Hi, the regional school authority is putting a robot kit for grades 3 to 5 out to tender, and I want us to bid. It's a two-wheeled robot that pupils bolt together themselves, then program with blocks over Bluetooth or a USB-C cable. It should notice a wall ahead, take pictures, show values on its own touchscreen, and have sockets left for two more motors and one more sensor. We'd make about 400 kits a year.

It drives on classroom floors and up onto 3 mm play mats, with a top speed between 0.5 and 1 m/s. A one-metre run should end within 10 mm and a quarter turn within 3 degrees, or the geometry lessons fall flat. One charge has to last four hours. Children will hold the wheels still for a minute, run it into walls at full speed and lean on it with a hand, say 50 N. A plug in the wrong socket must do no harm. Built up, it goes into a storage tray with 300 x 250 x 125 mm of room, and it should stay under 1.3 kg.

The tender wants CE marking as radio equipment, and spares for five years for everything the pupils handle. The schools already have toolboxes: cross-head screwdriver, 11/32 in nut driver, 2 mm hex key, and bins of 8-32 x 1/2 in screws with star nuts. The frame has to go together with those. Price will decide the award, so a kit may cost us at most €220 to build, with one-off costs spread over three years of kits. How you make things and where you buy is up to you.

---

**What the brief comes down to**

Three cases size the robot. The first two take the 1.3 kg limit, the third the 1.1 kg that I expect.

- Mat edge: a 100 mm wheel meets a 3 mm step with a lever of √(50² − 47²) = 17 mm. With four fifths of the weight on the axle, that is 10.2 N × 17 mm = 0.17 N m, or 0.09 N m a wheel.
- Hand: 50 N may land almost wholly on one side. With the robot's own weight I take 55 N on one wheel.
- Wall: 1.1 kg at 0.84 m/s, on a fresh pack, carries 0.39 J. Stopped in 2 mm, that averages about 200 N.

**1. Two driven wheels and a fixed ball**

Turning by the difference in wheel speeds needs no steering joint. Four driven wheels would scrub in every turn and spoil the 3 degrees. A swivel castor kicks the tail sideways on reversing. A fixed 40 mm ball does neither, and slides up a mat edge.

The battery sits 109.5 mm behind the axle and the ball 166 mm behind it, so the pack alone puts 216 g × 109.5/166 = 142 g on the ball. I estimate its total share at nearly a fifth of the weight. The stem leans back 29 degrees, which sets the ball 18 mm behind its flange's middle and lowers its load without a longer plate.

The wheels are 100 mm. The motor brackets reach 29 mm below the axle, so a 60 mm wheel would leave 1 mm under them; this one leaves 21 mm.

**2. A flat plate that carries everything**

The plate is 222 × 148 × 3 mm cast acrylic, laser-cut with all its holes in one pass and no tooling. Polycarbonate is tougher, but chars under the laser. Aluminium of the same thickness weighs 2.3 times as much.

A 50 N hand in the middle bends the plate by 25 N × 100.5 mm = 2.5 N m. Counting only the 81 mm beside the brackets, that is 21 MPa, against about 70 for breaking.

A wall loads it more. 200 N acting 25 mm below the plate is 5 N m, or 39 MPa over the sensor bracket's 86 mm, but a springy stop peaks at about twice its average, and at 78 MPa the acrylic breaks. A ring of cellular rubber, 12 mm thick, therefore sits on the bracket round the sensor. It gives 5 mm before a wall meets the screw heads, which cuts the peak to 78 × 2/5 = 31 MPa. To take up 0.39 J in those 5 mm it must push back with 156 N at the end, or 0.08 MPa over its 1,940 mm².

The skid and three brackets are printed in PETG, 5 mm thick at their flanges. All frame joints use the schools' 8-32 screws: 14 with star nuts and 4 into brass inserts in the controller.

**3. Speed sets the gearing, grip sets the current**

A 370-size motor turns at 5,550 rpm on 11.1 V. Three stages of 30:12 would give 1.9 m/s, which is too fast. Four give 39:1, 142 rpm and 0.74 m/s.

Stall torque at the wheel is 18.5 mN m × 39 × 0.66 = 0.48 N m. The mat edge needs 0.09; the drive is rated at 0.10 and limited to 0.15.

Unlimited, a held motor would draw 11.1/9 = 1.2 A and heat itself with 14 W. The bridges therefore limit the current to 0.43 A, which leaves 1.6 W.

**4. A gearmotor short enough to face its twin**

Each unit has 78 mm from its flange's outer face to the robot's middle, and takes 76.7. The four stages shuttle between the output axis and one 3 mm pin, 10.5 mm away, so motor and wheel share an axis in a 35 × 36 mm case.

A bought gearmotor would save work, but it ties five years of spares to someone else's catalogue. One design serves both sides.

- **Gears:** module 0.5. The output pinion is hardened steel, the other two idling pinions are bronze, and the wheels that all three carry are brass.
- **Bearings:** two bronze bushes, whose seats lie 7.5 mm between centres. The wheel overhangs the outer seat by 22.5 mm, so that one carries 55 × 30/7.5 = 220 N, or 7 MPa on its 8 × 4 mm seat; ABS yields at about 40.
- **Shaft:** 6 mm C45. At the clip groove, 5 mm across, 55 N × 19.4 mm gives 87 MPa, against a yield of about 340.
- **Encoder:** a six-pole magnet and two Hall latches give 12 counts a motor turn and 469 a wheel turn, or 0.67 mm of travel each.

**5. A wheel that a nine-year-old can fit**

A steel collar is locked on the shaft with the 2 mm key. Its 12 mm hexagon enters a tapered socket in the hub, and one M4 screw holds the wheel. The screw's washer lands on the collar's steel spigot, so hard tightening can't crush the nylon. A plain D-bore in plastic would loosen with each refit.

**6. Electronics meant to forgive a wrong plug**

Three flat six-core cables with latching RJ12 plugs serve both motors and the sensor. Sensor ports leave their motor pins open, so a motor plugged in there stays still. The controller has four motor ports and two sensor ports.

Two stacked boards keep it to 98 mm in width, 14 more than the screen, and still fit in 30 mm of height. The boards are drawn without their chips; a bought radio module among these would keep our own radio work small for the CE marking. An ultrasonic unit looks ahead; infrared would depend on the wall's colour.

Four hours at an estimated 5.5 W is 22 Wh. That would take ten AA cells of 2,000 mAh, about 270 g. A three-cell lithium polymer pack of 2,200 mAh would hold 24.4 Wh in 170 g, but once aged to 80% of its capacity only 19.5 Wh, or 3.6 h. The pack therefore has 2,800 mAh: 31.1 Wh in 216 g, and 11.1 × 2.8 × 0.8 = 24.9 Wh when aged. It takes the extra room upward, and is 29.3 mm high.

The cables run back beside the pack, drop through two 18 mm cut-outs and return under the plate. The right one takes both the right motor's and the sensor's cable.

**How each family is made**

Over three years there are 1,200 kits. A piece used twice gives its mould 2,400 shots, and a single piece half that.

- Moulded: wheel hub (PA6), tyre (TPE, over the hub), gear case and motor cover (ABS). They need draft and even walls; the bearing and pin seats are reamed afterwards.
- Sintered in PA12: controller and sensor shells, one of each a kit and so too few to pay for their moulds, and the motor cap.
- Filament-printed in PETG: skid and brackets.
- Turned, then milled or hobbed: collar, shaft and gears.
- Laser-cut: base plate and motor plate.
- Etched and soldered in FR4: main, display, encoder and sensor boards.
- Bought: motors, bushes, pins, clips, screws, connectors, screen, camera, transducers, bumper (cut to shape) and battery.

**Assembly and service**

At the factory:
1. Build the controller in its upturned lid, so that both flex tails are plugged in the open. The base goes on last.
2. Solder the sensor board and close its shells. Stick the bumper on the sensor bracket.
3. Fill each gear case: bushes, pin, shaft and clip, three clusters, motor on its plate. Add cover, encoder board and cap.

In the classroom:
1. Bolt on skid, sensor bracket and sensor.
2. Lock the collars, bolt the motors to their brackets, plug in their cables, and bolt the brackets to the plate.
3. Screw the controller on from below and tie the battery down.
4. Fit the wheels, lead the cables through and plug in the battery last.

**Check against the brief**

- Tray: met, 262 × 227 × 110 mm.
- Mass: not shown. I estimate 1.05 to 1.15 kg without the foot and the pack's case asked for below; their mass has to be worked out, and the whole weighed.
- Speed: met, 0.66 m/s at the 9.9 V cut-off and 0.84 on a fresh pack, before small load losses.
- Mat edge: torque met; grip to be tested.
- 10 mm and 3 degrees: resolution is ample, at 0.67 mm or 0.67/201 rad = 0.2 degrees a count; tyre, backlash and slip to be tested.
- Four hours: met by estimate, 31.1/5.5 = 5.7 h with a new pack and 24.9/5.5 = 4.5 h with one at 80% of its capacity.
- Held wheels: 1.6 W; temperature to be tested.
- Running into walls: not shown. Square on at 1.1 kg, the plate peaks at 31 MPa against about 70 for breaking. But the bumper's 5 mm take no more than 0.39 J, and 1.3 kg would bring 0.46 J, so its rubber has to be chosen anew for the final mass. More than about 20 degrees off square, a wheel strikes first with no bumper; the load on its shaft and bush seats has to be worked out. Both to be tested.
- 50 N hand: met for plate and shaft with the hand over the axle, missed ahead of it. There the hand tips the nose down onto the sensor bracket, which can catch a finger; that, a hand on the tail, the printed brackets, and the screen on its foam pads are to be tested. The bracket needs a rubber foot that ends just above a 3 mm mat, so that no finger fits under the dropping nose. Its clearance has to be worked out, and how it can bear the hand yet give way to a low sill, which it meets before the wheels do. A stiff foot, even behind 5 mm of soft rubber, would bend the plate by 156 N × 70 mm = 10.9 N m, or 85 MPa, and break it. A run into such a sill is to be tested.
- Wrong plug: harmlessness not yet settled. A motor in a sensor port stays still, but its encoder's outputs meet that port's signal pins; in the reverse case, the sensor board must leave the motor pins open. The pin lists have to be worked out for both, then tested.
- Spare sockets: met, two motor and one sensor.
- USB-C, touchscreen and camera: fitted; their working to be tested.
- Bluetooth: to be tested; its radio module isn't drawn.
- Wall sensing and CE marking: to be tested.
- Tools and hardware: met for the frame.
- Spares: pupils' pieces come off singly, though a battery change costs a cable tie; five years' supply of the bought parts is still to be secured.
- €220: not costed. The untooled plate and prints, the shared gearmotor and the four moulds serve it; the hobbed gears are the first place to look if it is missed.

Known weak spots: a fall from a desk is not designed for. It could crush the soft pouch cells, which stand almost as high as the controller, and set them alight, so the pack needs a stiff case, tested by drops from desk height. The case's strength has to be worked out, and new ways for the cables and leads, which in places pass about 1 mm from the pack. Backing hard against a sill gives 0.30 N m, and only about 0.35 N m holds the tail down, so with a jolt the nose can dip. That stays open: the firmware has to cut the drive once the encoders show the wheels held. The current limit doesn't cover braking through a shorted winding, so the firmware slows by a ramp of 3 m/s². Nothing senses obstacles behind.

**Not yet safe to lean on or drop**

The model that follows has neither the foot nor the pack's case. Both hold up its release.

design.py (build123d, millimetres) builds the pieces and their assembly, and ends with product, the parts list, where each made piece names the folder of its shop programs. Its other words: bodies: what moves as one, the first standing still; joins: how the copies of a body hold; joints: a tree, each at 0 in the pose drawn; holds_by: the pair that keeps a setting, or hand, or load; flexible: thin and springy; stops: copies that meet at the end of a range; couples: gears, screws, belts and cables; rolls: how it runs on the floor; cables: drawn only; order: each copy with the way it comes from, and how far; show: about six seconds of the product at work; along: threaded on before the wire is fixed; in_place: wound, tied or threaded where it sits; yearly: how many are made in a year; spec: the ratings, loads, sizes and flows of such a product; drives: what moves each axis. Part 1 of 3:

FILE: design.py
"""Two-wheeled classroom robot: x to its right along the axle, y forward, origin on the floor under mid-axle."""

import math

from build123d import *


# ---- Base plate
PLATE_W, PLATE_T, PLATE_Z = 148, 3, 77
DECK_Z = PLATE_Z + PLATE_T
NOSE_Y, NOSE_R = 64, 25
WAIST_Y, WAIST_R = -75, 115
TAIL_Y, TAIL_R = -158, 10
CUTOUT, CUTOUT_X, CUTOUT_Y, CUTOUT_R = 18, 39, -129, 3
TIE_SLOT_L, TIE_SLOT_W, TIE_SPAN = 6, 2.5, 42.5
POST_HOLE = 4.8  # wide, since the controller's inserts can't float as nuts do

# ---- Fasteners: 8-32 UNC x 1/2 in throughout the frame
UNC_D, UNC_PITCH, UNC_L, UNC_HOLE = 4.17, 0.794, 12.7, 4.5
UNC_HEAD_D, UNC_HEAD_H = 8.2, 2.9
NUT_AF, NUT_H, STAR_D, STAR_T = 8.7, 3.2, 9.5, 0.5
NUT_DRIVER_D = 13.2  # room for an 11/32 in socket
UNC_INSERT_KNURL, UNC_INSERT_HOLE, UNC_INSERT_L = 6.35, 5.6, 8  # the knurls still bite by 0.5 when the hole prints 0.25 large
TAP_D, TAP_PILOT, TAP_HOLE, TAP_BORE, TAP_BOSS, TAP_COLUMN = 2.2, 1.75, 2.6, 4.6, 6, 7.2  # ST2.2 screws in the cases
TAP_SHORT, TAP_LONG, PILOT_DEPTH = 9.5, 13, 8.7
PRINTED_PILOT = 1.6  # still grips when it prints 0.25 large
LEAD_IN = 0.4

# ---- Wheel
WHEEL_D, WHEEL_W, TRACK = 100, 25, 201
AXLE_Z = WHEEL_D / 2
WHEEL_TURN = (14, 44)  # left, right
RIM_D, RIM_T, RIM_KEY_W, RIM_KEY_H = 89, 2, 2, 2
SPOKES, SPOKE_T, SPOKE_BLEND = 6, 2.4, 4
EYE_PCD, EYE_D, EYE_HOLE = 37.5, 7.4, 4.5
STAR_ROOT_R, STAR_NECK, STAR_BLEND = 9.2, 3.6, 2.5
WEB_T, WEB_LEDGE, SKIN = 2.4, 2.5, 2.2
TIP_CORE_D, TIP_CORE_PCD, TIP_CORE_DEPTH = 2.6, 83.4, 15  # the spokes' tips are cored from the inner side against sinks
HEAD_SEAT_D, HEAD_SEAT_DEPTH = 10.5, 3.5
SOCKET_DRAFT, PILOT_PLAY, SHOULDER_GAP, ARM_CORE_D, ARM_CORE_PCD = 0.55, 0.1, 0.4, 4.2, 23
DRAFT = 0.75
TYRE_EDGE_R, TYRE_CROWN, PIP_D, PIP_DEPTH, PIP_PCD = 0.6, 0.3, 2, 0.8, 94.5

# ---- Skid
SKID_Y, SKID_HOLES = -148.5, 38
SKID_FLANGE = (50, 21, 5)
BALL_D, STEM_RAKE, STEM_D = 40, 29, 18  # the plate stands level on it

# ---- Brackets
BRACKET_T = 5
MOUNT_L, MOUNT_H, MOUNT_W, MOUNT_R = 81, 56, 25, 25
GUSSET_R, GUSSET_T = 27, 3.5
MOUNT_HOLES, MOUNT_HOLE_IN = 63, 16.5
WINDOW_PLAY, UNIT_PLAY, NUT_SEAT_D, NUT_SEAT = 0.4, 0.6, 11, 0.9
SENSOR_MOUNT_W, SENSOR_MOUNT_H, SENSOR_MOUNT_D, SENSOR_MOUNT_R = 86, 45, 24, 6
SENSOR_HOLES, SENSOR_HOLE_IN, SENSOR_DROP = 50, 16, 25
BUMPER_T, BUMPER_GAP = 12, 1  # it gives 5 mm before a wall meets the heads of the sensor's screws

# ---- Gearmotor: z runs inward from the outer face of its flange
FLANGE_W, FLANGE_H, FLANGE_R, FLANGE_T = 40, 38, 4, 4
EAR_D, MOTOR_EARS = 9.5, 48.5  # so that a nut driver passes the case
BODY_W, BODY_H, BODY_R, BODY_WALL, CASE_FLOOR = 35, 36, 6, 1.8, 2.5
CASE_DRAFT, COVER_DRAFT, INSIDE_R = 0.55, 1, 0.6
MODULE, PINION_TEETH, WHEEL_TEETH, SHIFT, BACKLASH = 0.5, 12, 30, 0.3, 0.05
STAGE = WHEEL_TEETH / PINION_TEETH
CENTRES, PIN_ANGLE = MODULE * (PINION_TEETH + WHEEL_TEETH) / 2, 45
PIN_XY = (CENTRES * math.cos(math.radians(PIN_ANGLE)), CENTRES * math.sin(math.radians(PIN_ANGLE)))
PIN_D, PIN_L, PIN_BORE, PIN_BOSS_D = 3, 20, 3.05, 6
BUSH_BORE, BUSH_D, BUSH_L, BUSH_FLANGE_D, BUSH_FLANGE_T = 6, 8, 4, 10, 1
BUSH_SEAT, PIN_SEAT = BUSH_D - 0.06, PIN_D - 0.02
BOSS_D, BOSS_L, BOSS_OUT, RIBS, RIB_T, RIB_TOP = 12, 9.5, 2, 8, 1.2, 8.5
END_PLAY, GRIP, BORE_CHAMFER = 0.15, 0.03, 0.2
PINION_L, CLUSTER_WHEEL_T, CLUSTER_HUB_D, CLUSTER_L = 3.2, 1.5, 4.5, 5.3
OUTPUT_GEAR_T, OUTPUT_GEAR_BORE = 2.5, 4
OUTPUT_GEAR_Z = BOSS_L + BUSH_FLANGE_T + END_PLAY
THIRD_Z = BOSS_L + BUSH_FLANGE_T
SECOND_Z = OUTPUT_GEAR_Z + OUTPUT_GEAR_T + END_PLAY
FIRST_Z = THIRD_Z + CLUSTER_L + END_PLAY
MOTOR_PINION_Z = SECOND_Z + CLUSTER_L + 2 * END_PLAY
BULKHEAD_Z, BULKHEAD_T, BULKHEAD_INSET, BULKHEAD_PLAY = FIRST_Z + CLUSTER_L + END_PLAY, 2, 1.1, 0.3
# The motor pinion is pressed on flush with the shaft's end, and runs clear of the motor plate
PINION_GAP = 0.5
MOTOR_PINION_L = BULKHEAD_Z - PINION_GAP - MOTOR_PINION_Z
# The rims of case and cover stay apart, so that the screws clamp the motor plate
RIM_GAP = 0.5
CASE_RIM, COVER_RIM = (BULKHEAD_Z + (BULKHEAD_T + s * RIM_GAP) / 2 for s in (-1, 1))
CASE_SCREWS, CASE_SCREW_Z = [(13, -13.5), (-13, 13.5)], 17
SHAFT_D, SHAFT_END, SHAFT_FLAT, SHAFT_CHAMFER = 5.96, -11.3, 2.45, 0.3
CLIP_GROOVE_D, CLIP_D, CLIP_T, CLIP_GROOVE_W = 5, 11, 0.7, 0.75
CLIP_Z = -BOSS_OUT - BUSH_FLANGE_T - END_PLAY - CLIP_GROOVE_W
STUB_END = SECOND_Z + CLUSTER_L - END_PLAY
CAN_D, CAN_L, CAN_BOSS_D, CAN_BOSS_L, CAN_PILOT = 24.4, 30.8, 6.45, 1.7, 6.5  # 370-size motor
CAN_SCREWS, CAN_TAPPED, CAN_HOLE_D, CAN_TAGS, ROTOR_D, KNURL_D = 17, 3.5, 3.4, 18, 2, 2.02
M3, M3_PITCH, CAN_SCREW_L, LOCK_WASHER_D, LOCK_WASHER_T = 3, 0.5, 5, 6, 0.4  # 2.6 of thread in the can, since a longer screw would near the armature
# At 11.1 V: 5550 rpm / 39 = 142 rpm, and 18.5 mN m x 39 x 0.66 = 0.48 N m at stall
MOTOR_OHMS, RATED_TORQUE, STALL_TORQUE, WHEEL_SPEED = 9, 0.1, 0.48, 850
# The bridges limit the current to 64 / 150 = 0.43 A: about the tyre's grip, and 1.6 W in a held motor
LIMIT_KOHMS, PEAK_TORQUE = 150, 0.15
CAN_Z = BULKHEAD_Z + BULKHEAD_T
PIN_Z = CAN_Z - END_PLAY - PIN_L
MAGNET_D, MAGNET_T, MAGNET_Z = 14, 2.5, CAN_Z + CAN_L + 1.4
ENCODER_Z, ENCODER_SCREWS, ENCODER_PLAY = MAGNET_Z + MAGNET_T + 2, [(10.5, 11), (-10.5, -11)], 0.3
LEDGE_HOLE, ENCODER_BOSS_D, ENCODER_BOSS_L, CAP_T, CAP_COLUMN, CAP_FLOOR = 25, 4.8, 7.5, 1.7, 7, 1.5
ENCODER_JACK_X, LEAD_SLOT_XY, LEAD_SLOT_W = -17.3, (12, -4.5), 3
PH_XY, PH_PITCH, PH_PIN, PH_HOLE, PH_SOCKET, PH_WALL, PH_FLOOR, PH_MATED = (8, 2), 2, 0.5, 0.8, (4.5, 5.9, 6), 0.5, 1.5, 8  # JST PH, two poles
COLLAR_D, COLLAR_L, COLLAR_Z, HEX_AF, SPIGOT_D, WHEEL_THREAD_L = 15, 7, -4.5, 12, 7, 10
WHEEL_Z = PLATE_W / 2 + FLANGE_T - TRACK / 2
# The collar's spigot reaches the seat of the wheel screw, which is thus tightened on steel
COLLAR_END = WHEEL_Z - WHEEL_W / 2 + HEAD_SEAT_DEPTH - COLLAR_Z
HEX_L = -COLLAR_END - COLLAR_L - SKIN
COLLAR_BORE, COLLAR_REAMED, COLLAR_PILOT, COLLAR_DRILLED, COLLAR_CHAMFER = 6, 7.5, 5.8, 8.2, 0.4
M4, M4_PITCH, SET_SCREW_L, WHEEL_SCREW_L, M4_WASHER_D, M4_WASHER_T = 4, 0.7, 5, 20, 9, 0.8

# ---- RJ12 (6P6C) jack and plug, FCC part 68 sizes
PCB_T = 1.6
JACK_W, JACK_H, JACK_L, UPRIGHT_JACK_L = 13.4, 13, 18, 16
PLUG_W, PLUG_H, PLUG_L, PLUG_IN, PLUG_Z, PLUG_PLAY = 9.65, 6.6, 16.5, 11, 6, 0.1
# The hole pattern is that of the Amphenol 54601
JACK_PEG_Y, JACK_PEG_SPAN, JACK_PEG_D, JACK_PEG_HOLE, JACK_ROWS, JACK_PIN_PITCH = 7.9, 10.16, 3, 3.25, (8.89, 6.35), 1.27
JACK_PIN_D, JACK_PIN_HOLE, JACK_PIN_L = 0.5, 0.9, 2.6
JACK_PEGS = [(s * JACK_PEG_SPAN / 2, JACK_PEG_Y) for s in (-1, 1)]
# Pins 1 to 6 of a jack with its latch down; with the latch up they count from the other side
MOTOR_JACK_PINS = [((k - 2.5) * JACK_PIN_PITCH, JACK_PEG_Y + JACK_ROWS[k % 2]) for k in range(6)]
JACK_PINS = MOTOR_JACK_PINS[::-1]
UPRIGHT_PINS = [((2.5 - k) * JACK_PIN_PITCH, -4 + 2 * JACK_PIN_PITCH * (k % 2)) for k in range(6)]
CONTACT_PITCH, CONTACT_SLOT, CONTACT_DEPTH = 1.02, 0.55, 1.5
UPRIGHT_PEGS = [(0, 4)]
FLAT_W, FLAT_T, SHEATH, CORE_D, CRIMP_L = 7, 2.4, 0.5, 1, 5  # six-core flat cable, AWG 26
COVER_END = ENCODER_Z + PCB_T + JACK_H + 2

# ---- Controller: z from its underside
CTRL_Y, CTRL_W, CTRL_D, CTRL_H, SEAM_Z, WALL = -8.5, 98, 73, 30, 22.5, 2
POST_X, POST_Y, POST_D = 44, 42, 10
LID_R, POST_R, LID_SKIN, LID_SCREW_Z, LIP_H, LIP_T, LIP_PLAY = 3, 2.5, 1.2, 25, 1.5, 1.2, 0.3
SCREEN_W, SCREEN_D, SCREEN_X = 74, 53.5, -1.5
LCD_W, LCD_D, LCD_T, LCD_X = 84, 57, 3.2, 0.5
PAD_W, PAD_L, PAD_T, PAD_X = 8, 30, 4, 26.5
RECESS_X0, RECESS_X1, RECESS_Y, RECESS_R, RECESS_TOP = -30.5, -8.5, -28.5, 2.5, 26.5
JACK_PITCH, JACK_FACE = 16.7, 50
BOARD_Z, BOARD_W, BOARD_FRONT, BOARD_REAR, BOARD_TAB_X, BOARD_TAB_Y = 6.6, 92, 34, -26, -5.5, -34.2
BOARD_TOP = BOARD_Z + PCB_T
STACK_X, STACK_Y, STACK_HOLE, STACK_BOSS_D, STACK_BORE, STANDOFF_L, STANDOFF_AF = 27.5, 20, 3, 9, 5.8, 13, 4.5
M25, M25_PITCH, BOARD_SCREW_L = 2.5, 0.45, 8
LID_PEGS, PEG_D, PEG_HOLE, PEG_END, PEG_EAR_W, PEG_EAR_Y = [(-24, 30.3), (24, -30.3)], 2.2, 2.6, 19, 7, 32.7
UPPER_Z, UPPER_W, UPPER_FRONT = BOARD_TOP + STANDOFF_L, 62, 24
HEADER_XY, HEADER_ROWS, HEADER_PITCH, HEADER_PIN, HEADER_HOLE, HEADER_SOCKET_H = (19, 3), 10, 2.54, 0.64, 1, 8.5
XT_X, XT_W, XT_H, XT_PINS, XT_BEVEL, XT_NOSE_L, XT_GRIP_L, XT_CUP_D, XT_CUP_DEPTH = 4.3, 15.6, 8.2, 7.2, 2.6, 7.5, 9.5, 5.6, 2  # XT60
XT_SOCKET_L, XT_LEG_IN, XT_LEG_D, XT_LEG_HOLE, XT_TAB_SPAN, XT_TAB_AHEAD, XT_TAB_SLOT = 14.2, 16.35, 2.4, 2.7, 13.5, 6, (1.7, 0.6)  # Amass XT60PW-M
XT_MOUTH_Y, XT_Z = -43, BOARD_TOP + XT_H / 2  # lying on the board
XT_LEG_Y = XT_MOUTH_Y + XT_LEG_IN
SWITCH_X, SWITCH_Y, SWITCH_BODY, SWITCH_TRAVEL, KNOB, KNOB_OUT = 25.3, -34, (14, 6.6, 6.4), 3.6, 4.4, 4
SWITCH_PINS, SWITCH_PIN_D, SWITCH_PIN_HOLE = [(k * 4.7, 4.6) for k in (-1, 0, 1)], 1, 1.4
USB_X, USB_W, USB_H, USB_L, USB_Y = -18.3, 8.9, 3.2, 7.3, RECESS_Y + 0.1  # USB-C
USB_GRIP_W, USB_GRIP_H = 12.4, 6.5  # the largest grip of a USB-C plug
USB_TAB_W, USB_TAB_Y = 13, USB_Y + 1.3
CAMERA, CAMERA_T, LENS_D, LENS_L, CAMERA_Z, CAMERA_PLAY, HOLDER_WALL = 8.5, 3, 5.5, 1.7, 18, 0.2, 1.2
CAMERA_Y = CTRL_D / 2 - WALL - LIP_PLAY - LENS_L
LCD_SOCKET, CAMERA_SOCKET = (-14, 18), (0, 18)

# ---- Ultrasonic unit: z runs rearward from its face
SONAR_FACE_W, SONAR_FACE_H, SONAR_EARS = 52, 30, 63
SONAR_W, SONAR_H, SONAR_R, SONAR_WALL = 47, 28, 3, 1.5
EYE_SPACING, TRANSDUCER_D, TRANSDUCER_H, TRANSDUCER_LEGS, TRANSDUCER_LEG_D, TRANSDUCER_HOLE = 26, 16, 12, 10, 0.8, 1.1
SONAR_BOARD_Z, SONAR_BOARD_W, SONAR_BOARD_H = 9.5, 43.4, 24.4
SONAR_SCREWS = [(18.8, 9.3), (-18.8, -9.3)]
BACKING_T, BACKING_L = 1.2, 14
SONAR_SPLIT = SONAR_BOARD_Z + PCB_T
SONAR_END = SONAR_SPLIT + UPRIGHT_JACK_L
SONAR_SCREW_Z, SONAR_PILOT = SONAR_SPLIT + 1.5, 7.3
SONAR_CASE_RIM, SONAR_COVER_RIM = (SONAR_BOARD_Z + (PCB_T + s * RIM_GAP) / 2 for s in (-1, 1))

# ---- Battery
PACK_L, PACK_W, PACK_H, PACK_R, PACK_CORNER_R, PACK_Y = 104, 34, 29.3, 3, 5, -109.5
BARE_W, BARE_H, BARE_DEPTH, TAPE_RIBS, TAPE_PITCH = 23, 14, 0.8, 13, 1.6
TIE_W, TIE_T, TIE_BOW, TIE_R, TIE_BITE = 4.8, 1.2, 0.5, 7.5, 0.2
XH_W, XH_D, XH_H, XH_PITCH, XH_PLACE = 12.3, 4.1, 7.5, 2.5, (-39.5, -133.1, 78)  # JST XH, four poles
LEAD_D, BALANCE_LEAD_D, SLEEVE_D, SLEEVE_L = 4, 1.6, 4.8, 12

UP = (Align.CENTER, Align.CENTER, Align.MIN)
DOWN = (Align.CENTER, Align.CENTER, Align.MAX)
POSTS = [(sx * POST_X, sy * POST_Y) for sy in (1, -1) for sx in (-1, 1)]
STACK = [(sx * STACK_X, sy * STACK_Y) for sy in (1, -1) for sx in (-1, 1)]
MOUNT_SCREWS = [(sx * (PLATE_W / 2 - MOUNT_HOLE_IN), sy * MOUNT_HOLES / 2) for sx in (-1, 1) for sy in (1, -1)]
SKID_SCREWS = [(sx * SKID_HOLES / 2, SKID_Y) for sx in (-1, 1)]
SENSOR_SCREWS = [(sx * SENSOR_HOLES / 2, NOSE_Y - SENSOR_HOLE_IN) for sx in (-1, 1)]
CTRL_SCREWS = [(x, CTRL_Y + y) for x, y in POSTS]
CAN_HOLES = [(s * CAN_SCREWS / 2 * math.sin(math.radians(PIN_ANGLE)), -s * CAN_SCREWS / 2 * math.cos(math.radians(PIN_ANGLE))) for s in (1, -1)]
# Ports B, S2, A down the left side and C, S1, D down the right
PORTS = [Location((s * JACK_FACE, k * JACK_PITCH), s * 90) for s in (-1, 1) for k in (1, 0, -1)]
ENCODER_JACK = Location((ENCODER_JACK_X, 0), -90)
LATCH_DOWN = Pos(Z=JACK_H) * Rot(Y=180)
PH_PINS = [(PH_XY[0], PH_XY[1] + s * PH_PITCH / 2) for s in (1, -1)]
HEADER_PINS = [(HEADER_XY[0] + (k % 2 - 0.5) * HEADER_PITCH, HEADER_XY[1] - (k // 2 - (HEADER_ROWS - 1) / 2) * HEADER_PITCH) for k in range(2 * HEADER_ROWS)]
HEADER_NETS = ["GND", "+3V3", "SCL", "SDA", "LCD_DC", "MISO", "SCK", "MOSI", "LCD_CS", "CAM_SYNC", "BACKLIGHT", "GND",
               "CAM_PCLK", "CAM_DATA", "CAM_XCLK", "GND", "USB_DP", "USB_DM", "+5V", "GND"]
XT_LEGS = [(XT_X + s * XT_PINS / 2, XT_LEG_Y) for s in (-1, 1)]
XT_TABS = [(XT_X + s * XT_TAB_SPAN / 2, XT_LEG_Y - XT_TAB_AHEAD) for s in (-1, 1)]


def placed(place, points):
    """Points of a part's hole pattern, where the part stands on its board."""
    return [tuple((place * Pos(*p)).position)[:2] for p in points]


def level(z):
    return Plane.XY.offset(z)


# ======== Frame
def plate_outline():
    """The plate without its holes."""
    side = PLATE_W / 2
    tail = side - WAIST_R + math.sqrt(WAIST_R**2 - (TAIL_Y - WAIST_Y) ** 2)
    with BuildSketch() as outline:
        with BuildLine():
            Polyline((-side, WAIST_Y), (-side, NOSE_Y), (side, NOSE_Y), (side, WAIST_Y))
            RadiusArc((side, WAIST_Y), (tail, TAIL_Y), WAIST_R)
            Line((tail, TAIL_Y), (-tail, TAIL_Y))
            RadiusArc((-tail, TAIL_Y), (-side, WAIST_Y), WAIST_R)
        make_face()
        fillet(outline.vertices().group_by(Axis.Y)[-1], NOSE_R)
        fillet(outline.vertices().group_by(Axis.Y)[0], TAIL_R)
    return outline.sketch


def make_base_plate():
    outline = plate_outline()
    with BuildPart() as plate:
        with BuildSketch():
            add(outline)
            with Locations(*MOUNT_SCREWS, *SKID_SCREWS, *SENSOR_SCREWS):
                Circle(UNC_HOLE / 2, mode=Mode.SUBTRACT)
            with Locations(*CTRL_SCREWS):
                Circle(POST_HOLE / 2, mode=Mode.SUBTRACT)
            with Locations((-CUTOUT_X, CUTOUT_Y), (CUTOUT_X, CUTOUT_Y)):
                RectangleRounded(CUTOUT, CUTOUT, CUTOUT_R, mode=Mode.SUBTRACT)
            with Locations(*[(0, PACK_Y + s * (TIE_SPAN + TIE_SLOT_W) / 2) for s in (-1, 1)]):
                RectangleRounded(TIE_SLOT_L, TIE_SLOT_W, 0.5, mode=Mode.SUBTRACT)
        extrude(amount=PLATE_T)
    return plate.part


def make_skid():
    """Origin in the middle of the flange's top face; the stem leans back to the crown of the ball."""
    length, width, thick = SKID_FLANGE
    drop = PLATE_Z - thick - BALL_D
    root, crown = Vector(0, 0, -thick), Vector(0, -drop * math.tan(math.radians(STEM_RAKE)), BALL_D - PLATE_Z)
    with BuildPart() as skid:
        with BuildSketch(Plane(crown, x_dir=(1, 0, 0), z_dir=root - crown).offset(-0.4 * BALL_D)):
            Circle(STEM_D / 2)
        extrude(amount=PLATE_Z)
        split(bisect_by=level(-thick), keep=Keep.BOTTOM)
        with Locations(crown - (0, 0, BALL_D / 2)):
            Sphere(BALL_D / 2, rotation=(0, 90, 0))
        with BuildSketch():
            RectangleRounded(length, width, 1)
            with GridLocations(SKID_HOLES, 0, 2, 1):
                Circle(UNC_HOLE / 2, mode=Mode.SUBTRACT)
        extrude(amount=-thick)
    return skid.part


def bracket(length, height, width, corner_r, top, unit, ears, holes, hole_in):
    """An angle with a window for a unit's (width, height, radius): outer face on z = 0, origin in the window's middle, y up."""
    with BuildPart() as mount:
        with BuildSketch() as wall:
            with Locations((0, top - height / 2)):
                Rectangle(length, height)
            fillet(wall.vertices().group_by(Axis.Y)[0], corner_r)
            RectangleRounded(unit[0] + 2 * UNIT_PLAY, unit[1] + 2 * UNIT_PLAY, unit[2] + UNIT_PLAY, mode=Mode.SUBTRACT)
            with GridLocations(ears, 0, 2, 1):
                Circle(UNC_HOLE / 2, mode=Mode.SUBTRACT)
        extrude(amount=BRACKET_T)
        chamfer(mount.faces().sort_by(Axis.Z)[0].inner_wires().sort_by(SortBy.LENGTH)[-1].edges(), LEAD_IN)
        # The nuts are sunk so that the screws reach right through them
        with Locations((0, 0, BRACKET_T)), GridLocations(ears, 0, 2, 1):
            Cylinder(NUT_SEAT_D / 2, NUT_SEAT, align=DOWN, mode=Mode.SUBTRACT)
        with Locations((0, top - BRACKET_T / 2)):
            Box(length, BRACKET_T, width, align=UP)
        # A hollow gusset at each end
        with BuildSketch(Plane.YZ.offset(-length / 2), Plane.YZ.offset(length / 2 - GUSSET_T)):
            with Locations((top - BRACKET_T, BRACKET_T)):
                Rectangle(GUSSET_R - 1, width - BRACKET_T, align=(Align.MAX, Align.MIN))
            with Locations((top - BRACKET_T - GUSSET_R, BRACKET_T + GUSSET_R)):
                Circle(GUSSET_R, mode=Mode.SUBTRACT)
        extrude(amount=GUSSET_T)
        with BuildSketch(Plane.XZ.offset(-top)):
            with Locations((-holes / 2, hole_in), (holes / 2, hole_in)):
                Circle(UNC_HOLE / 2)
        extrude(amount=BRACKET_T, mode=Mode.SUBTRACT)
        # The gussets are relieved where a nut driver passes
        with BuildSketch(Plane.XZ.offset(BRACKET_T - top)):
            with Locations((-holes / 2, hole_in), (holes / 2, hole_in)):
                Circle(NUT_DRIVER_D / 2)
        extrude(amount=GUSSET_R, mode=Mode.SUBTRACT)
    return mount.part


def make_motor_mount():
    return bracket(MOUNT_L, MOUNT_H, MOUNT_W, MOUNT_R, PLATE_Z - AXLE_Z, (BODY_W, BODY_H, BODY_R), MOTOR_EARS, MOUNT_HOLES, MOUNT_HOLE_IN)


def make_sensor_mount():
    """Its gussets take a run into a wall"""
    return bracket(SENSOR_MOUNT_W, SENSOR_MOUNT_H, SENSOR_MOUNT_D, SENSOR_MOUNT_R, SENSOR_DROP, (SONAR_W, SONAR_H, SONAR_R), SONAR_EARS, SENSOR_HOLES, SENSOR_HOLE_IN)


def make_bumper():
    """A soft ring round the sensor's flange, stuck on the outer face of its mount; it reaches forward, toward -z."""
    with BuildPart() as bumper:
        with BuildSketch() as ring:
            with Locations((0, SENSOR_DROP - SENSOR_MOUNT_H / 2)):
                Rectangle(SENSOR_MOUNT_W, SENSOR_MOUNT_H)
            fillet(ring.vertices().group_by(Axis.Y)[0], SENSOR_MOUNT_R)
            RectangleRounded(SONAR_FACE_W + 2 * BUMPER_GAP, SONAR_FACE_H + 2 * BUMPER_GAP, FLANGE_R + BUMPER_GAP, mode=Mode.SUBTRACT)
            SlotCenterToCenter(SONAR_EARS, EAR_D + 2 * BUMPER_GAP, mode=Mode.SUBTRACT)
        extrude(amount=-BUMPER_T)
    return bumper.part


# ======== Wheel: mid-plane on z = 0, outer face toward -z
def lean(depth):
    return depth * math.tan(math.radians(DRAFT))


def spoke_gap():
    """The opening between two spokes, about the x axis."""
    half, eye_r = 180 / SPOKES, EYE_PCD / 2
    with BuildSketch() as gap:
        Circle(RIM_D / 2 - RIM_T)
        Polygon((0, 0), Vector(RIM_D, 0).rotate(Axis.Z, -half), Vector(RIM_D, 0).rotate(Axis.Z, half), align=None, mode=Mode.INTERSECT)
        with PolarLocations(0, 2, -half, 4 * half):
            Rectangle(2 * RIM_D, SPOKE_T, mode=Mode.SUBTRACT)
        fillet(gap.vertices().group_by(Axis.X)[-1], SPOKE_BLEND)
        with PolarLocations(eye_r, 2, -half, 4 * half):
            Circle(EYE_D / 2, mode=Mode.SUBTRACT)
        neck = Vector(eye_r, -STAR_NECK / 2).rotate(Axis.Z, half)
        eye = Vector(eye_r, 0).rotate(Axis.Z, half)
        Polygon((0, 0), (eye.X, -eye.Y), (neck.X, -neck.Y), (STAR_ROOT_R, 0), (neck.X, neck.Y), (eye.X, eye.Y), align=None, mode=Mode.SUBTRACT)
        fillet(gap.vertices().filter_by(lambda v: math.hypot(v.X, v.Y) < eye_r + EYE_D), STAR_BLEND)
    return gap.sketch


def hub_cores():
    """The collar's socket and the pockets behind the star's arms and the spokes' tips, all open to the inner side"""
    floor, shoulder = -WHEEL_W / 2 + HEAD_SEAT_DEPTH + SKIN, COLLAR_Z - COLLAR_L - WHEEL_Z - SHOULDER_GAP
    with BuildPart() as cores:
        # The socket narrows to the hexagon's own size, so that it seats without backlash; the collar's body centres its mouth
        with BuildSketch(level(floor)):
            RegularPolygon(HEX_AF / 2, 6, major_radius=False)
        extrude(amount=WHEEL_W / 2 - floor, taper=-SOCKET_DRAFT)
        with BuildSketch(level(shoulder)):
            Circle((COLLAR_D + PILOT_PLAY) / 2)
        extrude(amount=WHEEL_W / 2 - shoulder, taper=-DRAFT)
        with BuildSketch(level(WHEEL_W / 2)):
            with PolarLocations(ARM_CORE_PCD / 2, SPOKES):
                Circle(ARM_CORE_D / 2)
        extrude(amount=-(WHEEL_W - SKIN), taper=DRAFT)
        with BuildSketch(level(WHEEL_W / 2)):
            with PolarLocations(TIP_CORE_PCD / 2, SPOKES):
                Circle(TIP_CORE_D / 2)
        extrude(amount=-TIP_CORE_DEPTH, taper=DRAFT)
    return cores.part


def make_wheel_hub():
    face, rim = WHEEL_W / 2, RIM_D / 2
    gap, cores = spoke_gap(), hub_cores()
    with BuildSketch() as window:
        add(gap)
        offset(amount=-WEB_LEDGE)
    with BuildPart() as hub:
        with BuildSketch(Plane.XZ):
            side = [(0, face), (rim, face), (rim + lean(face), RIM_KEY_W / 2), (rim + RIM_KEY_H, RIM_KEY_W / 2)]
            Polygon(*[(r, -z) for r, z in side], *side[::-1], align=None)
        revolve(axis=Axis.Z)
        for way in (-1, 1):
            with BuildSketch(level(way * face)):
                with PolarLocations(0, SPOKES, 180 / SPOKES):
                    add(gap)
            extrude(amount=-way * (face - WEB_T / 2), taper=DRAFT, mode=Mode.SUBTRACT)
        with BuildSketch():
            with PolarLocations(0, SPOKES, 180 / SPOKES):
                add(window.sketch)
        extrude(amount=WEB_T, both=True, mode=Mode.SUBTRACT)
        with BuildSketch():
            with PolarLocations(EYE_PCD / 2, SPOKES):
                Circle(EYE_HOLE / 2 - lean(face))
        extrude(amount=face, both=True, taper=-DRAFT, mode=Mode.SUBTRACT)
        add(cores, mode=Mode.SUBTRACT)
        with BuildSketch(level(-face)):
            Circle(HEAD_SEAT_D / 2)
        extrude(amount=HEAD_SEAT_DEPTH, taper=DRAFT, mode=Mode.SUBTRACT)
        Cylinder((SPIGOT_D + PILOT_PLAY) / 2, WHEEL_W, mode=Mode.SUBTRACT)
    return hub.part


def make_tyre():
    face, rim, tread = WHEEL_W / 2, RIM_D / 2, WHEEL_D / 2
    with BuildPart() as tyre:
        with BuildSketch(Plane.XZ) as section:
            # The tread rises to the seam in its middle
            side = [(rim + RIM_KEY_H, RIM_KEY_W / 2), (rim + lean(face), RIM_KEY_W / 2), (rim, face), (tread - TYRE_CROWN - 0.15, face), (tread - 0.15, 0.2)]
            Polygon(*[(r, -z) for r, z in side], (tread, 0), *side[::-1], align=None)
            fillet(section.vertices().filter_by(lambda v: abs(v.Y) > face - 0.01 and v.X > rim + 1), TYRE_EDGE_R)
        revolve(axis=Axis.Z)
        with BuildSketch(level(-face), level(face)):
            with PolarLocations(PIP_PCD / 2, SPOKES):
                Circle(PIP_D / 2)
        extrude(amount=PIP_DEPTH, both=True, mode=Mode.SUBTRACT)
    return tyre.part


def cone(d):
    """The height of a 118 degree drill point."""
    return d / 2 / math.tan(math.radians(59))


def make_collar():
    """Bore end on z = 0, hexagon and spigot toward -z, set screw on +x"""
    c, nose, tapped = COLLAR_CHAMFER, -COLLAR_L - HEX_L, -COLLAR_DRILLED - WHEEL_THREAD_L
    with BuildPart() as collar:
        with BuildSketch(Plane.XZ):
            Polygon((COLLAR_BORE / 2 + c, 0), (COLLAR_BORE / 2, -c), (COLLAR_BORE / 2, -COLLAR_REAMED), (COLLAR_PILOT / 2, -COLLAR_REAMED),
                    (COLLAR_PILOT / 2, -COLLAR_DRILLED), (M4 / 2, -COLLAR_DRILLED - cone(COLLAR_PILOT - M4)), (M4 / 2, tapped + cone(UNC_HOLE - M4)),
                    (UNC_HOLE / 2, tapped), (UNC_HOLE / 2, COLLAR_END), (SPIGOT_D / 2 - c, COLLAR_END), (SPIGOT_D / 2, COLLAR_END + c), (SPIGOT_D / 2, nose),
                    (HEX_AF / 2 - c, nose), (COLLAR_D / 2, nose + c + (COLLAR_D - HEX_AF) / 2), (COLLAR_D / 2, -c), (COLLAR_D / 2 - c, 0), align=None)
        revolve(axis=Axis.Z)
        with BuildSketch(level(-COLLAR_L)):
            Circle(COLLAR_D)
            RegularPolygon(HEX_AF / 2, 6, major_radius=False, mode=Mode.SUBTRACT)
        extrude(amount=-HEX_L, mode=Mode.SUBTRACT)
        with BuildSketch(Plane.YZ):
            with Locations((0, -COLLAR_L / 2)):
                Circle(M4 / 2)
        extrude(amount=COLLAR_D, mode=Mode.SUBTRACT)
    return collar.part


# ======== Gearmotor
def body_section(inset=0):
    return RectangleRounded(BODY_W - 2 * inset, BODY_H - 2 * inset, BODY_R - inset, mode=Mode.PRIVATE)


def eared_flange(width, height, ears):
    with BuildSketch() as flange:
        RectangleRounded(width, height, FLANGE_R)
        SlotCenterToCenter(ears, EAR_D)
    return flange.sketch


def corner_columns(d):
    """Columns round the two case screws, run out into their corners."""
    with BuildSketch() as columns:
        with Locations(*[(x + math.copysign(TAP_BOSS - d / 2, x), y + math.copysign(TAP_BOSS - d / 2, y)) for x, y in CASE_SCREWS]):
            RectangleRounded(2 * TAP_BOSS, 2 * TAP_BOSS, d / 2)
    return columns.sketch


def room_section(column_d, inset=0):
    """The inside of the case, with the screws' columns blended into the walls."""
    inside, columns = body_section(BODY_WALL + inset), corner_columns(column_d + 2 * inset)
    with BuildSketch() as section:
        add(inside)
        add(columns, mode=Mode.SUBTRACT)
        fillet([v for v in section.vertices() if columns.distance_to(v) < 0.01 and inside.wire().distance_to(v) < 0.01], 2 * INSIDE_R)
    return section.sketch


def gear_case_bores():
    """The counterbores of the case screws, open to the outer face."""
    with BuildPart() as bores:
        with BuildSketch(level(CASE_SCREW_Z)):
            with Locations(*CASE_SCREWS):
                Circle(TAP_BORE / 2)
        extrude(amount=-CASE_SCREW_Z, taper=-CASE_DRAFT)
    return bores.part


def gear_room():
    """The inside of the gear case, with its bosses standing in it; ribs carry the overhung wheel from the boss to the walls."""
    inside, rebate = room_section(TAP_COLUMN), body_section(BULKHEAD_INSET - BULKHEAD_PLAY)
    with BuildPart() as room:
        with BuildSketch(level(BULKHEAD_Z)):
            add(inside)
        extrude(amount=CASE_FLOOR - BULKHEAD_Z, taper=CASE_DRAFT)
        fillet(room.edges().group_by(Axis.Z)[0], INSIDE_R)
        with BuildSketch(level(BULKHEAD_Z)):
            add(rebate)
        extrude(amount=CASE_RIM - BULKHEAD_Z)
        with BuildSketch(level(RIB_TOP)):
            with PolarLocations(BOSS_D / 2 - 1, RIBS):
                Rectangle(BODY_W / 2, RIB_T, align=(Align.MIN, Align.CENTER))
        extrude(amount=-RIB_TOP, taper=-CASE_DRAFT, mode=Mode.SUBTRACT)
        for centre, d, top in (((0, 0), BOSS_D, BOSS_L), (PIN_XY, PIN_BOSS_D, THIRD_Z - END_PLAY)):
            with BuildSketch(level(top)):
                with Locations(centre):
                    Circle(d / 2)
            extrude(amount=-top, taper=-CASE_DRAFT, mode=Mode.SUBTRACT)
    return room.part


def moulded_gear_case():
    """As it leaves the mould, with its seats cored small."""
    flange, outside, room, bores = eared_flange(FLANGE_W, FLANGE_H, MOTOR_EARS), body_section(), gear_room(), gear_case_bores()
    with BuildPart() as case:
        with BuildSketch(level(FLANGE_T)):
            add(flange)
        extrude(amount=-FLANGE_T, taper=2 * CASE_DRAFT)
        fillet(case.faces().sort_by(Axis.Z)[0].outer_wire().edges(), 0.8)
        with BuildSketch(level(CASE_RIM)):
            add(outside)
        extrude(amount=FLANGE_T - CASE_RIM, taper=-CASE_DRAFT)
        # The boss runs on outside the flange, to set the bushes well apart
        with BuildSketch():
            Circle(BOSS_D / 2)
        extrude(amount=-BOSS_OUT, taper=2 * CASE_DRAFT)
        add([room, bores], mode=Mode.SUBTRACT)
        with BuildSketch(level(FLANGE_T)):
            Circle(BUSH_D / 2 - 0.2)
            with Locations(PIN_XY):
                Circle(PIN_D / 2 - 0.25)
            with GridLocations(MOTOR_EARS, 0, 2, 1):
                Circle(UNC_HOLE / 2)
        extrude(amount=THIRD_Z - FLANGE_T, both=True, taper=-CASE_DRAFT, mode=Mode.SUBTRACT)
        with BuildSketch(level(CASE_SCREW_Z)):
            with Locations(*CASE_SCREWS):
                Circle(TAP_HOLE / 2)
        extrude(amount=BULKHEAD_Z - CASE_SCREW_Z, taper=-CASE_DRAFT, mode=Mode.SUBTRACT)
        with BuildSketch(Plane.XZ):
            mouth, cored = BUSH_D / 2 + LEAD_IN, BUSH_D / 2 - 0.3
            Polygon((0, -BOSS_OUT), (mouth, -BOSS_OUT), (cored, mouth - cored - BOSS_OUT), (cored, BOSS_L - mouth + cored), (mouth, BOSS_L), (0, BOSS_L), align=None)
        revolve(axis=Axis.Z, mode=Mode.SUBTRACT)
    return case.part


def make_gear_case():
    moulding = moulded_gear_case()
    with BuildPart() as case:
        add(moulding)
        Hole(BUSH_SEAT / 2)
        with Locations((*PIN_XY, PIN_Z)):
            Cylinder(PIN_SEAT / 2, THIRD_Z - PIN_Z, align=UP, mode=Mode.SUBTRACT)
    return case.part


def motor_room():
    """The inside of the motor cover up to the ledge of the encoder board, with the bosses under that ledge and the case screws' pilots."""
    inside, rebate = room_section(TAP_BOSS), body_section(BULKHEAD_INSET - BULKHEAD_PLAY)
    with BuildPart() as room:
        with BuildSketch(level(CAN_Z)):
            add(inside)
        extrude(amount=ENCODER_Z - BODY_WALL - CAN_Z, taper=COVER_DRAFT)
        fillet(room.edges().group_by(Axis.Z)[-1], INSIDE_R)
        with BuildSketch(level(COVER_RIM)):
            add(rebate)
        extrude(amount=CAN_Z - COVER_RIM)
        with BuildSketch(level(ENCODER_Z - ENCODER_BOSS_L)):
            with Locations(*ENCODER_SCREWS):
                Circle(ENCODER_BOSS_D / 2)
        extrude(amount=ENCODER_BOSS_L, taper=-CASE_DRAFT, mode=Mode.SUBTRACT)
        with BuildSketch(level(CAN_Z)):
            with Locations(*CASE_SCREWS):
                Circle(TAP_PILOT / 2 + 0.04)
        extrude(amount=PILOT_DEPTH, taper=CASE_DRAFT)
    return room.part


def encoder_section(play=0):
    """The floor of the pocket in the cover's open end, which pilots the encoder board and the cap."""
    return room_section(TAP_BOSS, (ENCODER_Z - CAN_Z) * math.tan(math.radians(COVER_DRAFT)) + play)


def lead_slot(end):
    """The motor leads' way past ledge and board, out to x = end."""
    x, y = LEAD_SLOT_XY
    with BuildSketch() as slot:
        with Locations((x - LEAD_SLOT_W / 2, y)):
            RectangleRounded(end - x + LEAD_SLOT_W / 2, LEAD_SLOT_W, 1, align=(Align.MIN, Align.CENTER))
    return slot.sketch


def make_motor_cover():
    """A sleeve, open at both ends; two corners are fluted beyond the screws to keep the wall even."""
    outside, flutes, room = body_section(), corner_columns(TAP_BOSS - 2 * BODY_WALL), motor_room()
    pocket, slot = encoder_section(), lead_slot(LEAD_SLOT_XY[0] + LEAD_SLOT_W / 2)
    flute_z, sill = CAN_Z + PILOT_DEPTH + BODY_WALL, ENCODER_Z + PCB_T - ENCODER_PLAY
    with BuildPart() as cover:
        with BuildSketch(level(COVER_RIM)):
            add(outside)
        extrude(amount=COVER_END - COVER_RIM, taper=COVER_DRAFT)
        with BuildSketch(level(flute_z)):
            add(flutes)
        extrude(amount=COVER_END - flute_z, taper=-COVER_DRAFT, mode=Mode.SUBTRACT)
        add(room, mode=Mode.SUBTRACT)
        with BuildSketch(level(ENCODER_Z)):
            add(pocket)
        extrude(amount=COVER_END - ENCODER_Z, taper=-CASE_DRAFT, mode=Mode.SUBTRACT)
        with BuildSketch(level(ENCODER_Z)):
            Circle(LEDGE_HOLE / 2)
            add(slot)
        extrude(amount=-BODY_WALL, mode=Mode.SUBTRACT)
        with BuildSketch(level(ENCODER_Z)):
            with Locations(*ENCODER_SCREWS):
                Circle(TAP_PILOT / 2 + 0.04)
        extrude(amount=-ENCODER_BOSS_L, taper=CASE_DRAFT, mode=Mode.SUBTRACT)
        # The jack stands out through a notch, so that a finger reaches the plug's latch
        with BuildSketch(level(sill)):
            with Locations((ENCODER_JACK_X, 0)):
                Rectangle(JACK_L, JACK_W + 2 * ENCODER_PLAY)
        extrude(amount=COVER_END - sill, taper=-CASE_DRAFT, mode=Mode.SUBTRACT)
    return cover.part


def make_motor_cap():
    """Lies flush in the cover's end; its columns clamp the encoder board, and a rib behind the jack takes the plug's push"""
    outline, under, board = encoder_section(ENCODER_PLAY / 2), COVER_END - CAP_T, ENCODER_Z + PCB_T
    with BuildPart() as cap:
        with BuildSketch(level(under)):
            add(outline)
            Rectangle(BODY_W / 2 - 1, JACK_W, align=(Align.MAX, Align.CENTER))
        extrude(amount=CAP_T)
        chamfer(cap.edges().group_by(Axis.Z)[0], LEAD_IN)
        with Locations(*[(x, y, board) for x, y in ENCODER_SCREWS]):
            Cylinder(CAP_COLUMN / 2, under - board, align=UP)
        with Locations((ENCODER_JACK_X + JACK_L + ENCODER_PLAY, 0, under)):
            Box(WALL, JACK_W, JACK_H / 3, align=(Align.MIN, Align.CENTER, Align.MAX))
        with Locations(*[(x, y, COVER_END) for x, y in ENCODER_SCREWS]):
            CounterBoreHole(TAP_HOLE / 2, TAP_BORE / 2, COVER_END - board - CAP_FLOOR)
    return cap.part


def make_motor_plate():
    outline = body_section(BULKHEAD_INSET)
    with BuildPart() as plate:
        with BuildSketch():
            add(outline)
            Circle(CAN_PILOT / 2, mode=Mode.SUBTRACT)
            with Locations(PIN_XY):
                Circle(PIN_BORE / 2, mode=Mode.SUBTRACT)
            with Locations(*CAN_HOLES):
                Circle(CAN_HOLE_D / 2, mode=Mode.SUBTRACT)
            with Locations(*CASE_SCREWS):
                Circle(TAP_HOLE / 2, mode=Mode.SUBTRACT)
        extrude(amount=BULKHEAD_T)
    return plate.part


def tip_diameter(teeth, shift):
    return MODULE * (teeth + 2 + 2 * shift)


def involute_gear(teeth, shift):
    """A 20 degree spur gear with a tooth on the x axis."""
    alpha, pitch_r = math.radians(20), MODULE * teeth / 2
    base_r, tip_r, root_r = pitch_r * math.cos(alpha), tip_diameter(teeth, shift) / 2, pitch_r - MODULE * (1.25 - shift)
    thickness = MODULE * (math.pi / 2 + 2 * shift * math.tan(alpha)) - BACKLASH

    def flank(r):
        a = math.acos(min(1, base_r / r))
        return thickness / (2 * pitch_r) + math.tan(alpha) - alpha - math.tan(a) + a

    def point(r, angle):
        return r * math.cos(angle), r * math.sin(angle)

    radii = [root_r + (tip_r - root_r) * k / 6 for k in range(7)]
    with BuildSketch() as gear:
        with BuildLine():
            for k in range(teeth):
                mid, step = 2 * math.pi * k / teeth, 2 * math.pi / teeth
                rise, fall = ([point(r, mid + s * flank(r)) for r in radii] for s in (-1, 1))
                Spline(*rise)
                ThreePointArc(rise[-1], point(tip_r, mid), fall[-1])
                Spline(*fall[::-1])
                ThreePointArc(fall[0], point(root_r, mid + step / 2), point(root_r, mid + step - flank(root_r)))
        make_face()
    return gear.sketch


def spur_gear(teeth, shift, width, bore):
    outline = involute_gear(teeth, shift)
    with BuildPart() as gear:
        extrude(outline, width)
        Cylinder(bore / 2, width, align=UP, mode=Mode.SUBTRACT)
        chamfer(gear.edges().filter_by(GeomType.CIRCLE).filter_by(lambda e: e.is_closed), BORE_CHAMFER)
    return gear.part


def make_output_gear():
    return spur_gear(WHEEL_TEETH, -SHIFT, OUTPUT_GEAR_T, OUTPUT_GEAR_BORE)


def make_cluster_wheel():
    return spur_gear(WHEEL_TEETH, -SHIFT, CLUSTER_WHEEL_T, CLUSTER_HUB_D)


def make_motor_pinion():
    return spur_gear(PINION_TEETH, SHIFT, MOTOR_PINION_L, ROTOR_D)


def hubbed_pinion():
    """Its knurled hub carries the cluster wheel, and the hub's end is the thrust face."""
    teeth = involute_gear(PINION_TEETH, SHIFT)
    with BuildPart() as pinion:
        extrude(teeth, PINION_L)
        Cylinder((CLUSTER_HUB_D + GRIP) / 2, CLUSTER_L, align=UP)
        chamfer(pinion.edges().group_by(Axis.Z)[-1], SHAFT_CHAMFER)
        Cylinder(PIN_BORE / 2, CLUSTER_L, align=UP, mode=Mode.SUBTRACT)
    return pinion.part


def make_cluster_pinion():
    """Bronze, for the two fast clusters."""
    return hubbed_pinion()


def make_output_pinion():
    """Hardened steel, since it drives the output gear; its ground bore idles, greased, on the hardened pin."""
    return hubbed_pinion()


def shaft_profile():
    """(radius, z) from the stub on which the second cluster idles to the collar's end; the gear's seat is knurled."""
    c, seat, journal, stub = SHAFT_CHAMFER, (OUTPUT_GEAR_BORE + GRIP) / 2, SHAFT_D / 2, PIN_D / 2
    step = OUTPUT_GEAR_Z + OUTPUT_GEAR_T
    return [(stub - c, STUB_END), (stub, STUB_END - c), (stub, step), (seat - c, step), (seat, step - c), (seat, OUTPUT_GEAR_Z),
            (journal, OUTPUT_GEAR_Z), (journal, SHAFT_END + c), (journal - c, SHAFT_END)]


def make_output_shaft():
    with BuildPart() as shaft:
        with BuildSketch(Plane.XZ):
            Polygon((0, SHAFT_END), *shaft_profile()[::-1], (0, STUB_END), align=None)
            with Locations((CLIP_GROOVE_D / 2, CLIP_Z)):  # DIN 6799 size 5
                Rectangle(SHAFT_D, CLIP_GROOVE_W, align=Align.MIN, mode=Mode.SUBTRACT)
        revolve(axis=Axis.Z)
        with Locations((SHAFT_FLAT, 0, COLLAR_Z)):
            Box(SHAFT_D, SHAFT_D, COLLAR_Z - SHAFT_END, align=(Align.MIN, Align.CENTER, Align.MAX), mode=Mode.SUBTRACT)
    return shaft.part


def make_bush():
    """Seat face of the flange on z = 0."""
    with BuildPart() as bush:
        Cylinder(BUSH_D / 2, BUSH_L, align=UP)
        Cylinder(BUSH_FLANGE_D / 2, BUSH_FLANGE_T, align=DOWN)
        Hole(BUSH_BORE / 2)
        chamfer(bush.edges().filter_by(GeomType.CIRCLE).filter_by(lambda e: e.radius < BUSH_FLANGE_D / 2 - 0.1 and abs(e.arc_center.Z) > 0.1), 0.2)
    return bush.part


def make_gear_pin():
    with BuildPart() as pin:
        Cylinder(PIN_D / 2, PIN_L, align=UP)
        chamfer(pin.edges().filter_by(GeomType.CIRCLE), 0.25)
    return pin.part


def make_shaft_clip():
    with BuildPart() as clip:
        with BuildSketch():
            Circle(CLIP_D / 2)
            Circle(CLIP_GROOVE_D / 2, mode=Mode.SUBTRACT)
            Polygon((0, -2.1), (2.5, -2.1), (6, -3), (6, 3), (2.5, 2.1), (0, 2.1), align=None, mode=Mode.SUBTRACT)
            with PolarLocations(2.6, 2, 120, 240):
                Circle(1.2, mode=Mode.SUBTRACT)
        extrude(amount=CLIP_T)
    return clip.part


def make_motor_can():
    """Front face on z = 0: can, magnets and brush cap."""
    with BuildPart() as can:
        Cylinder(CAN_D / 2, CAN_L, align=UP)
        fillet(can.edges().group_by(Axis.Z)[0], 0.8)
        with Locations((0, 0, -CAN_BOSS_L)):
            Cylinder(CAN_BOSS_D / 2, CAN_BOSS_L + CAN_L + 1, align=UP)
        with Locations((0, 0, 4)):
            Cylinder(8.4, CAN_L - 7, align=UP, mode=Mode.SUBTRACT)
        Hole(ROTOR_D / 2 + 0.025)
        with Locations(*CAN_HOLES):
            Cylinder(M3 / 2, CAN_TAPPED, align=UP, mode=Mode.SUBTRACT)
        with Locations((0, 0, CAN_L)), PolarLocations(CAN_TAGS / 2, 2, 90):
            Box(0.4, 2, 2.5, align=UP)
    return can.part


def make_motor_rotor():
    """Shaft with a knurl at each end, armature and commutator."""
    front, rear = MOTOR_PINION_Z - CAN_Z, MAGNET_Z + MAGNET_T - CAN_Z
    r, knurl = ROTOR_D / 2, KNURL_D / 2
    with BuildPart() as rotor:
        with BuildSketch(Plane.XZ):
            Polygon((0, front), (knurl, front), (knurl, front + MOTOR_PINION_L), (r, front + MOTOR_PINION_L), (r, 4.1), (2, 4.1), (2, 5), (6.5, 5), (6.5, 7.5),
                    (8, 7.5), (8, 20), (6.5, 20), (6.5, 22.5), (2.2, 22.5), (2.2, CAN_L - 3.1), (r, CAN_L - 3.1), (r, rear - MAGNET_T), (knurl, rear - MAGNET_T),
                    (knurl, rear), (0, rear), align=None)
        revolve(axis=Axis.Z)
    return rotor.part


def make_encoder_magnet():
    with BuildPart() as magnet:
        Cylinder(MAGNET_D / 2, MAGNET_T, align=UP)
        Hole(ROTOR_D / 2)
    return magnet.part


def bare_board(outline, *patterns):
    """The laminate with its (points, diameter) hole patterns."""
    with BuildPart() as board:
        extrude(outline, PCB_T, dir=(0, 0, 1))
        for points, d in patterns:
            with Locations(*points):
                Hole(d / 2)
    return board.part


def make_encoder_board():
    """The Hall sensors are on top, toward the magnet; the jack and the motor's socket are underneath."""
    section, slot = encoder_section(ENCODER_PLAY), lead_slot(BODY_W)
    with BuildSketch() as outline:
        add(section)
        add(slot, mode=Mode.SUBTRACT)
        mirror(about=Plane.XZ, mode=Mode.REPLACE)
    return bare_board(outline.sketch, (turned_over(ENCODER_SCREWS), TAP_HOLE), (turned_over(placed(ENCODER_JACK, JACK_PEGS)), JACK_PEG_HOLE),
                      (turned_over(placed(ENCODER_JACK, MOTOR_JACK_PINS)), JACK_PIN_HOLE), (turned_over(PH_PINS), PH_HOLE))


def turned_over(points):
    """The same points on a board that is turned over about its x axis."""
    return [(x, -y) for x, y in points]

# ======== Connectors
def jack_body(length):
    """Mouth on y = 0 facing -y, latch up, standing on z = 0."""
    roof = PLUG_Z + PLUG_H / 2 + PLUG_PLAY
    front = (Align.CENTER, Align.MIN, Align.MIN)
    with BuildPart() as body:
        Box(JACK_W, length, JACK_H, align=front)
        with Locations((0, 0, PLUG_Z - PLUG_H / 2 - PLUG_PLAY)):
            Box(PLUG_W + 2 * PLUG_PLAY, PLUG_IN, PLUG_H + 2 * PLUG_PLAY, align=front, mode=Mode.SUBTRACT)
        with Locations((0, 0, roof)):
            Box(6.2, PLUG_IN, 1.4, align=front, mode=Mode.SUBTRACT)
            Box(4, PLUG_IN, 2.5, align=front, mode=Mode.SUBTRACT)
        with Locations((0, 1.2, roof)):
            Box(6.2, PLUG_IN - 1.2, 2.5, align=front, mode=Mode.SUBTRACT)
        # The six contact wires lie in a comb under the plug
        with Locations((0, 1.2, PLUG_Z - PLUG_H / 2 - PLUG_PLAY - CONTACT_DEPTH)), GridLocations(CONTACT_PITCH, 0, 6, 1):
            Box(CONTACT_SLOT, PLUG_IN - 1.2, CONTACT_DEPTH, align=front, mode=Mode.SUBTRACT)
    return body.part


def lying_jack(turn):
    body = jack_body(JACK_L)
    with BuildPart() as jack:
        with Locations(turn):
            add(body)
        with Locations(*JACK_PEGS):
            Cylinder(JACK_PEG_D / 2, JACK_PIN_L, align=DOWN)
        with Locations(*JACK_PINS):
            Cylinder(JACK_PIN_D / 2, JACK_PIN_L, align=DOWN)
    return jack.part


def make_jack():
    return lying_jack(Pos())


def make_motor_jack():
    """Its latch lies toward the board, and so faces away from the other motor"""
    return lying_jack(LATCH_DOWN)


UPRIGHT = Location((0, -JACK_H / 2, UPRIGHT_JACK_L), (-90, 0, 0))


def make_upright_jack():
    body = jack_body(UPRIGHT_JACK_L)
    with BuildPart() as jack:
        with Locations(UPRIGHT):
            add(body)
        with Locations(*UPRIGHT_PEGS):
            Cylinder(JACK_PEG_D / 2, JACK_PIN_L, align=DOWN)
        with Locations(*UPRIGHT_PINS):
            Cylinder(JACK_PIN_D / 2, JACK_PIN_L, align=DOWN)
    return jack.part


def make_plug():
    """As it sits in the jack; the shoulders of its latch catch behind the jack's lip."""
    top, back = PLUG_Z + PLUG_H / 2, PLUG_IN - PLUG_L
    with BuildPart() as plug:
        with Locations((0, back, PLUG_Z)):
            Box(PLUG_W, PLUG_L, PLUG_H, align=(Align.CENTER, Align.MIN, Align.CENTER))
        chamfer(plug.edges().filter_by(Axis.Y), 0.4)
        with BuildSketch(Plane.XZ.offset(-back)):
            with Locations((0, PLUG_Z)):
                SlotOverall(FLAT_W, FLAT_T)
        extrude(amount=-CRIMP_L, mode=Mode.SUBTRACT)
        with BuildSketch(Plane.YZ):
            Polygon((9, top), (10.6, top), (10.2, top + 0.9), (1.3, top + 2), (1.3, top + 1.3), (9, top + 0.35), align=None)
        extrude(amount=3, both=True)
        with BuildSketch(Plane.YZ):
            Polygon((1.3, top + 1.3), (1.3, top + 2), (back + 1, top + 3), (back + 1, top + 2.3), align=None)
        extrude(amount=1.6, both=True)
    return plug.part


def xt60_section(inset=0):
    """The bevelled side is the minus pole."""
    with BuildSketch() as section:
        Rectangle(XT_W - 2 * inset, XT_H - 2 * inset)
        chamfer(section.vertices().group_by(Axis.X)[-1], XT_BEVEL - 0.6 * inset)
    return section.sketch


def make_motor_socket():
    """Standing on z = 0; the slot in its side keys the plug"""
    width, length, height = PH_SOCKET
    with BuildPart() as socket:
        Box(width, length, height, align=UP)
        with Locations((0, 0, PH_FLOOR)):
            Box(width - 2 * PH_WALL, length - 2 * PH_WALL, height, align=UP, mode=Mode.SUBTRACT)
            Box(width, PH_PITCH, height, align=(Align.MIN, Align.CENTER, Align.MIN), mode=Mode.SUBTRACT)
        with Locations((0, 0, -JACK_PIN_L)), GridLocations(0, PH_PITCH, 1, 2):
            Cylinder(PH_PIN / 2, JACK_PIN_L + height - 1, align=UP)
    return socket.part


def make_motor_plug():
    """As it sits in the socket, whose pins its contacts grip"""
    width, length, height = PH_SOCKET
    with BuildPart() as plug:
        with Locations((0, 0, PH_FLOOR)):
            Box(width - 2 * PH_WALL - PLUG_PLAY, length - 2 * PH_WALL - PLUG_PLAY, PH_MATED - PH_FLOOR, align=UP)
            Box(width / 2, PH_PITCH - 2 * PLUG_PLAY, PH_MATED - PH_FLOOR, align=(Align.MIN, Align.CENTER, Align.MIN))
        with Locations((0, 0, PH_MATED)):
            Box(width, length, 1, align=DOWN)
        with GridLocations(0, PH_PITCH, 1, 2):
            Cylinder(PH_PIN / 2 - 0.02, height, align=UP, mode=Mode.SUBTRACT)
    return plug.part


def make_power_socket():
    """XT60 male that lies on the board, held by two legs and two anchor tabs: mouth on y = 0 facing -y, origin on its middle line."""
    mouth, front = xt60_section(1), (Align.CENTER, Align.MIN, Align.CENTER)
    with BuildPart() as socket:
        Box(XT_W, XT_SOCKET_L, XT_H, align=front)
        chamfer(socket.edges().filter_by(Axis.Y), LEAD_IN)
        with BuildSketch(Plane.XZ):
            add(mouth)
            with GridLocations(XT_PINS, 0, 2, 1):
                Circle(1.77, mode=Mode.SUBTRACT)
        extrude(amount=-XT_NOSE_L, mode=Mode.SUBTRACT)
        with Locations((0, XT_SOCKET_L, 0)):
            Box(XT_PINS + XT_LEG_D + 1, XT_LEG_IN + XT_LEG_D / 2 + 0.6 - XT_SOCKET_L, XT_H, align=front)
        with Locations((0, XT_LEG_IN, -XT_H / 2)), GridLocations(XT_PINS, 0, 2, 1):
            Cylinder(XT_LEG_D / 2, JACK_PIN_L, align=DOWN)
        with BuildSketch(level(-XT_H / 2)):
            with Locations((0, XT_LEG_IN - XT_TAB_AHEAD)), GridLocations(XT_TAB_SPAN, 0, 2, 1):
                SlotOverall(*[size - 0.2 for size in XT_TAB_SLOT], rotation=90)
        extrude(amount=-JACK_PIN_L)
    return socket.part


def make_power_plug():
    """XT60 female, as it sits in the socket."""
    grip, nose = xt60_section(0.3), xt60_section(1.1)
    with BuildPart() as plug:
        with BuildSketch(Plane.XZ):
            add(grip)
        extrude(amount=XT_GRIP_L)
        with BuildSketch(Plane.XZ):
            add(nose)
            with GridLocations(XT_PINS, 0, 2, 1):
                Circle(1.75, mode=Mode.SUBTRACT)
        extrude(amount=-XT_NOSE_L)
        with Locations(*[(-1, -XT_GRIP_L / 2, s * (XT_H / 2 - 0.3)) for s in (-1, 1)]):
            Box(9.5, 6.5, 0.6, mode=Mode.SUBTRACT)
        # The leads' sleeves enter a cup round each pole
        with BuildSketch(Plane.XZ.offset(XT_GRIP_L)):
            with GridLocations(XT_PINS, 0, 2, 1):
                Circle(XT_CUP_D / 2)
        extrude(amount=-XT_CUP_DEPTH, mode=Mode.SUBTRACT)
    return plug.part
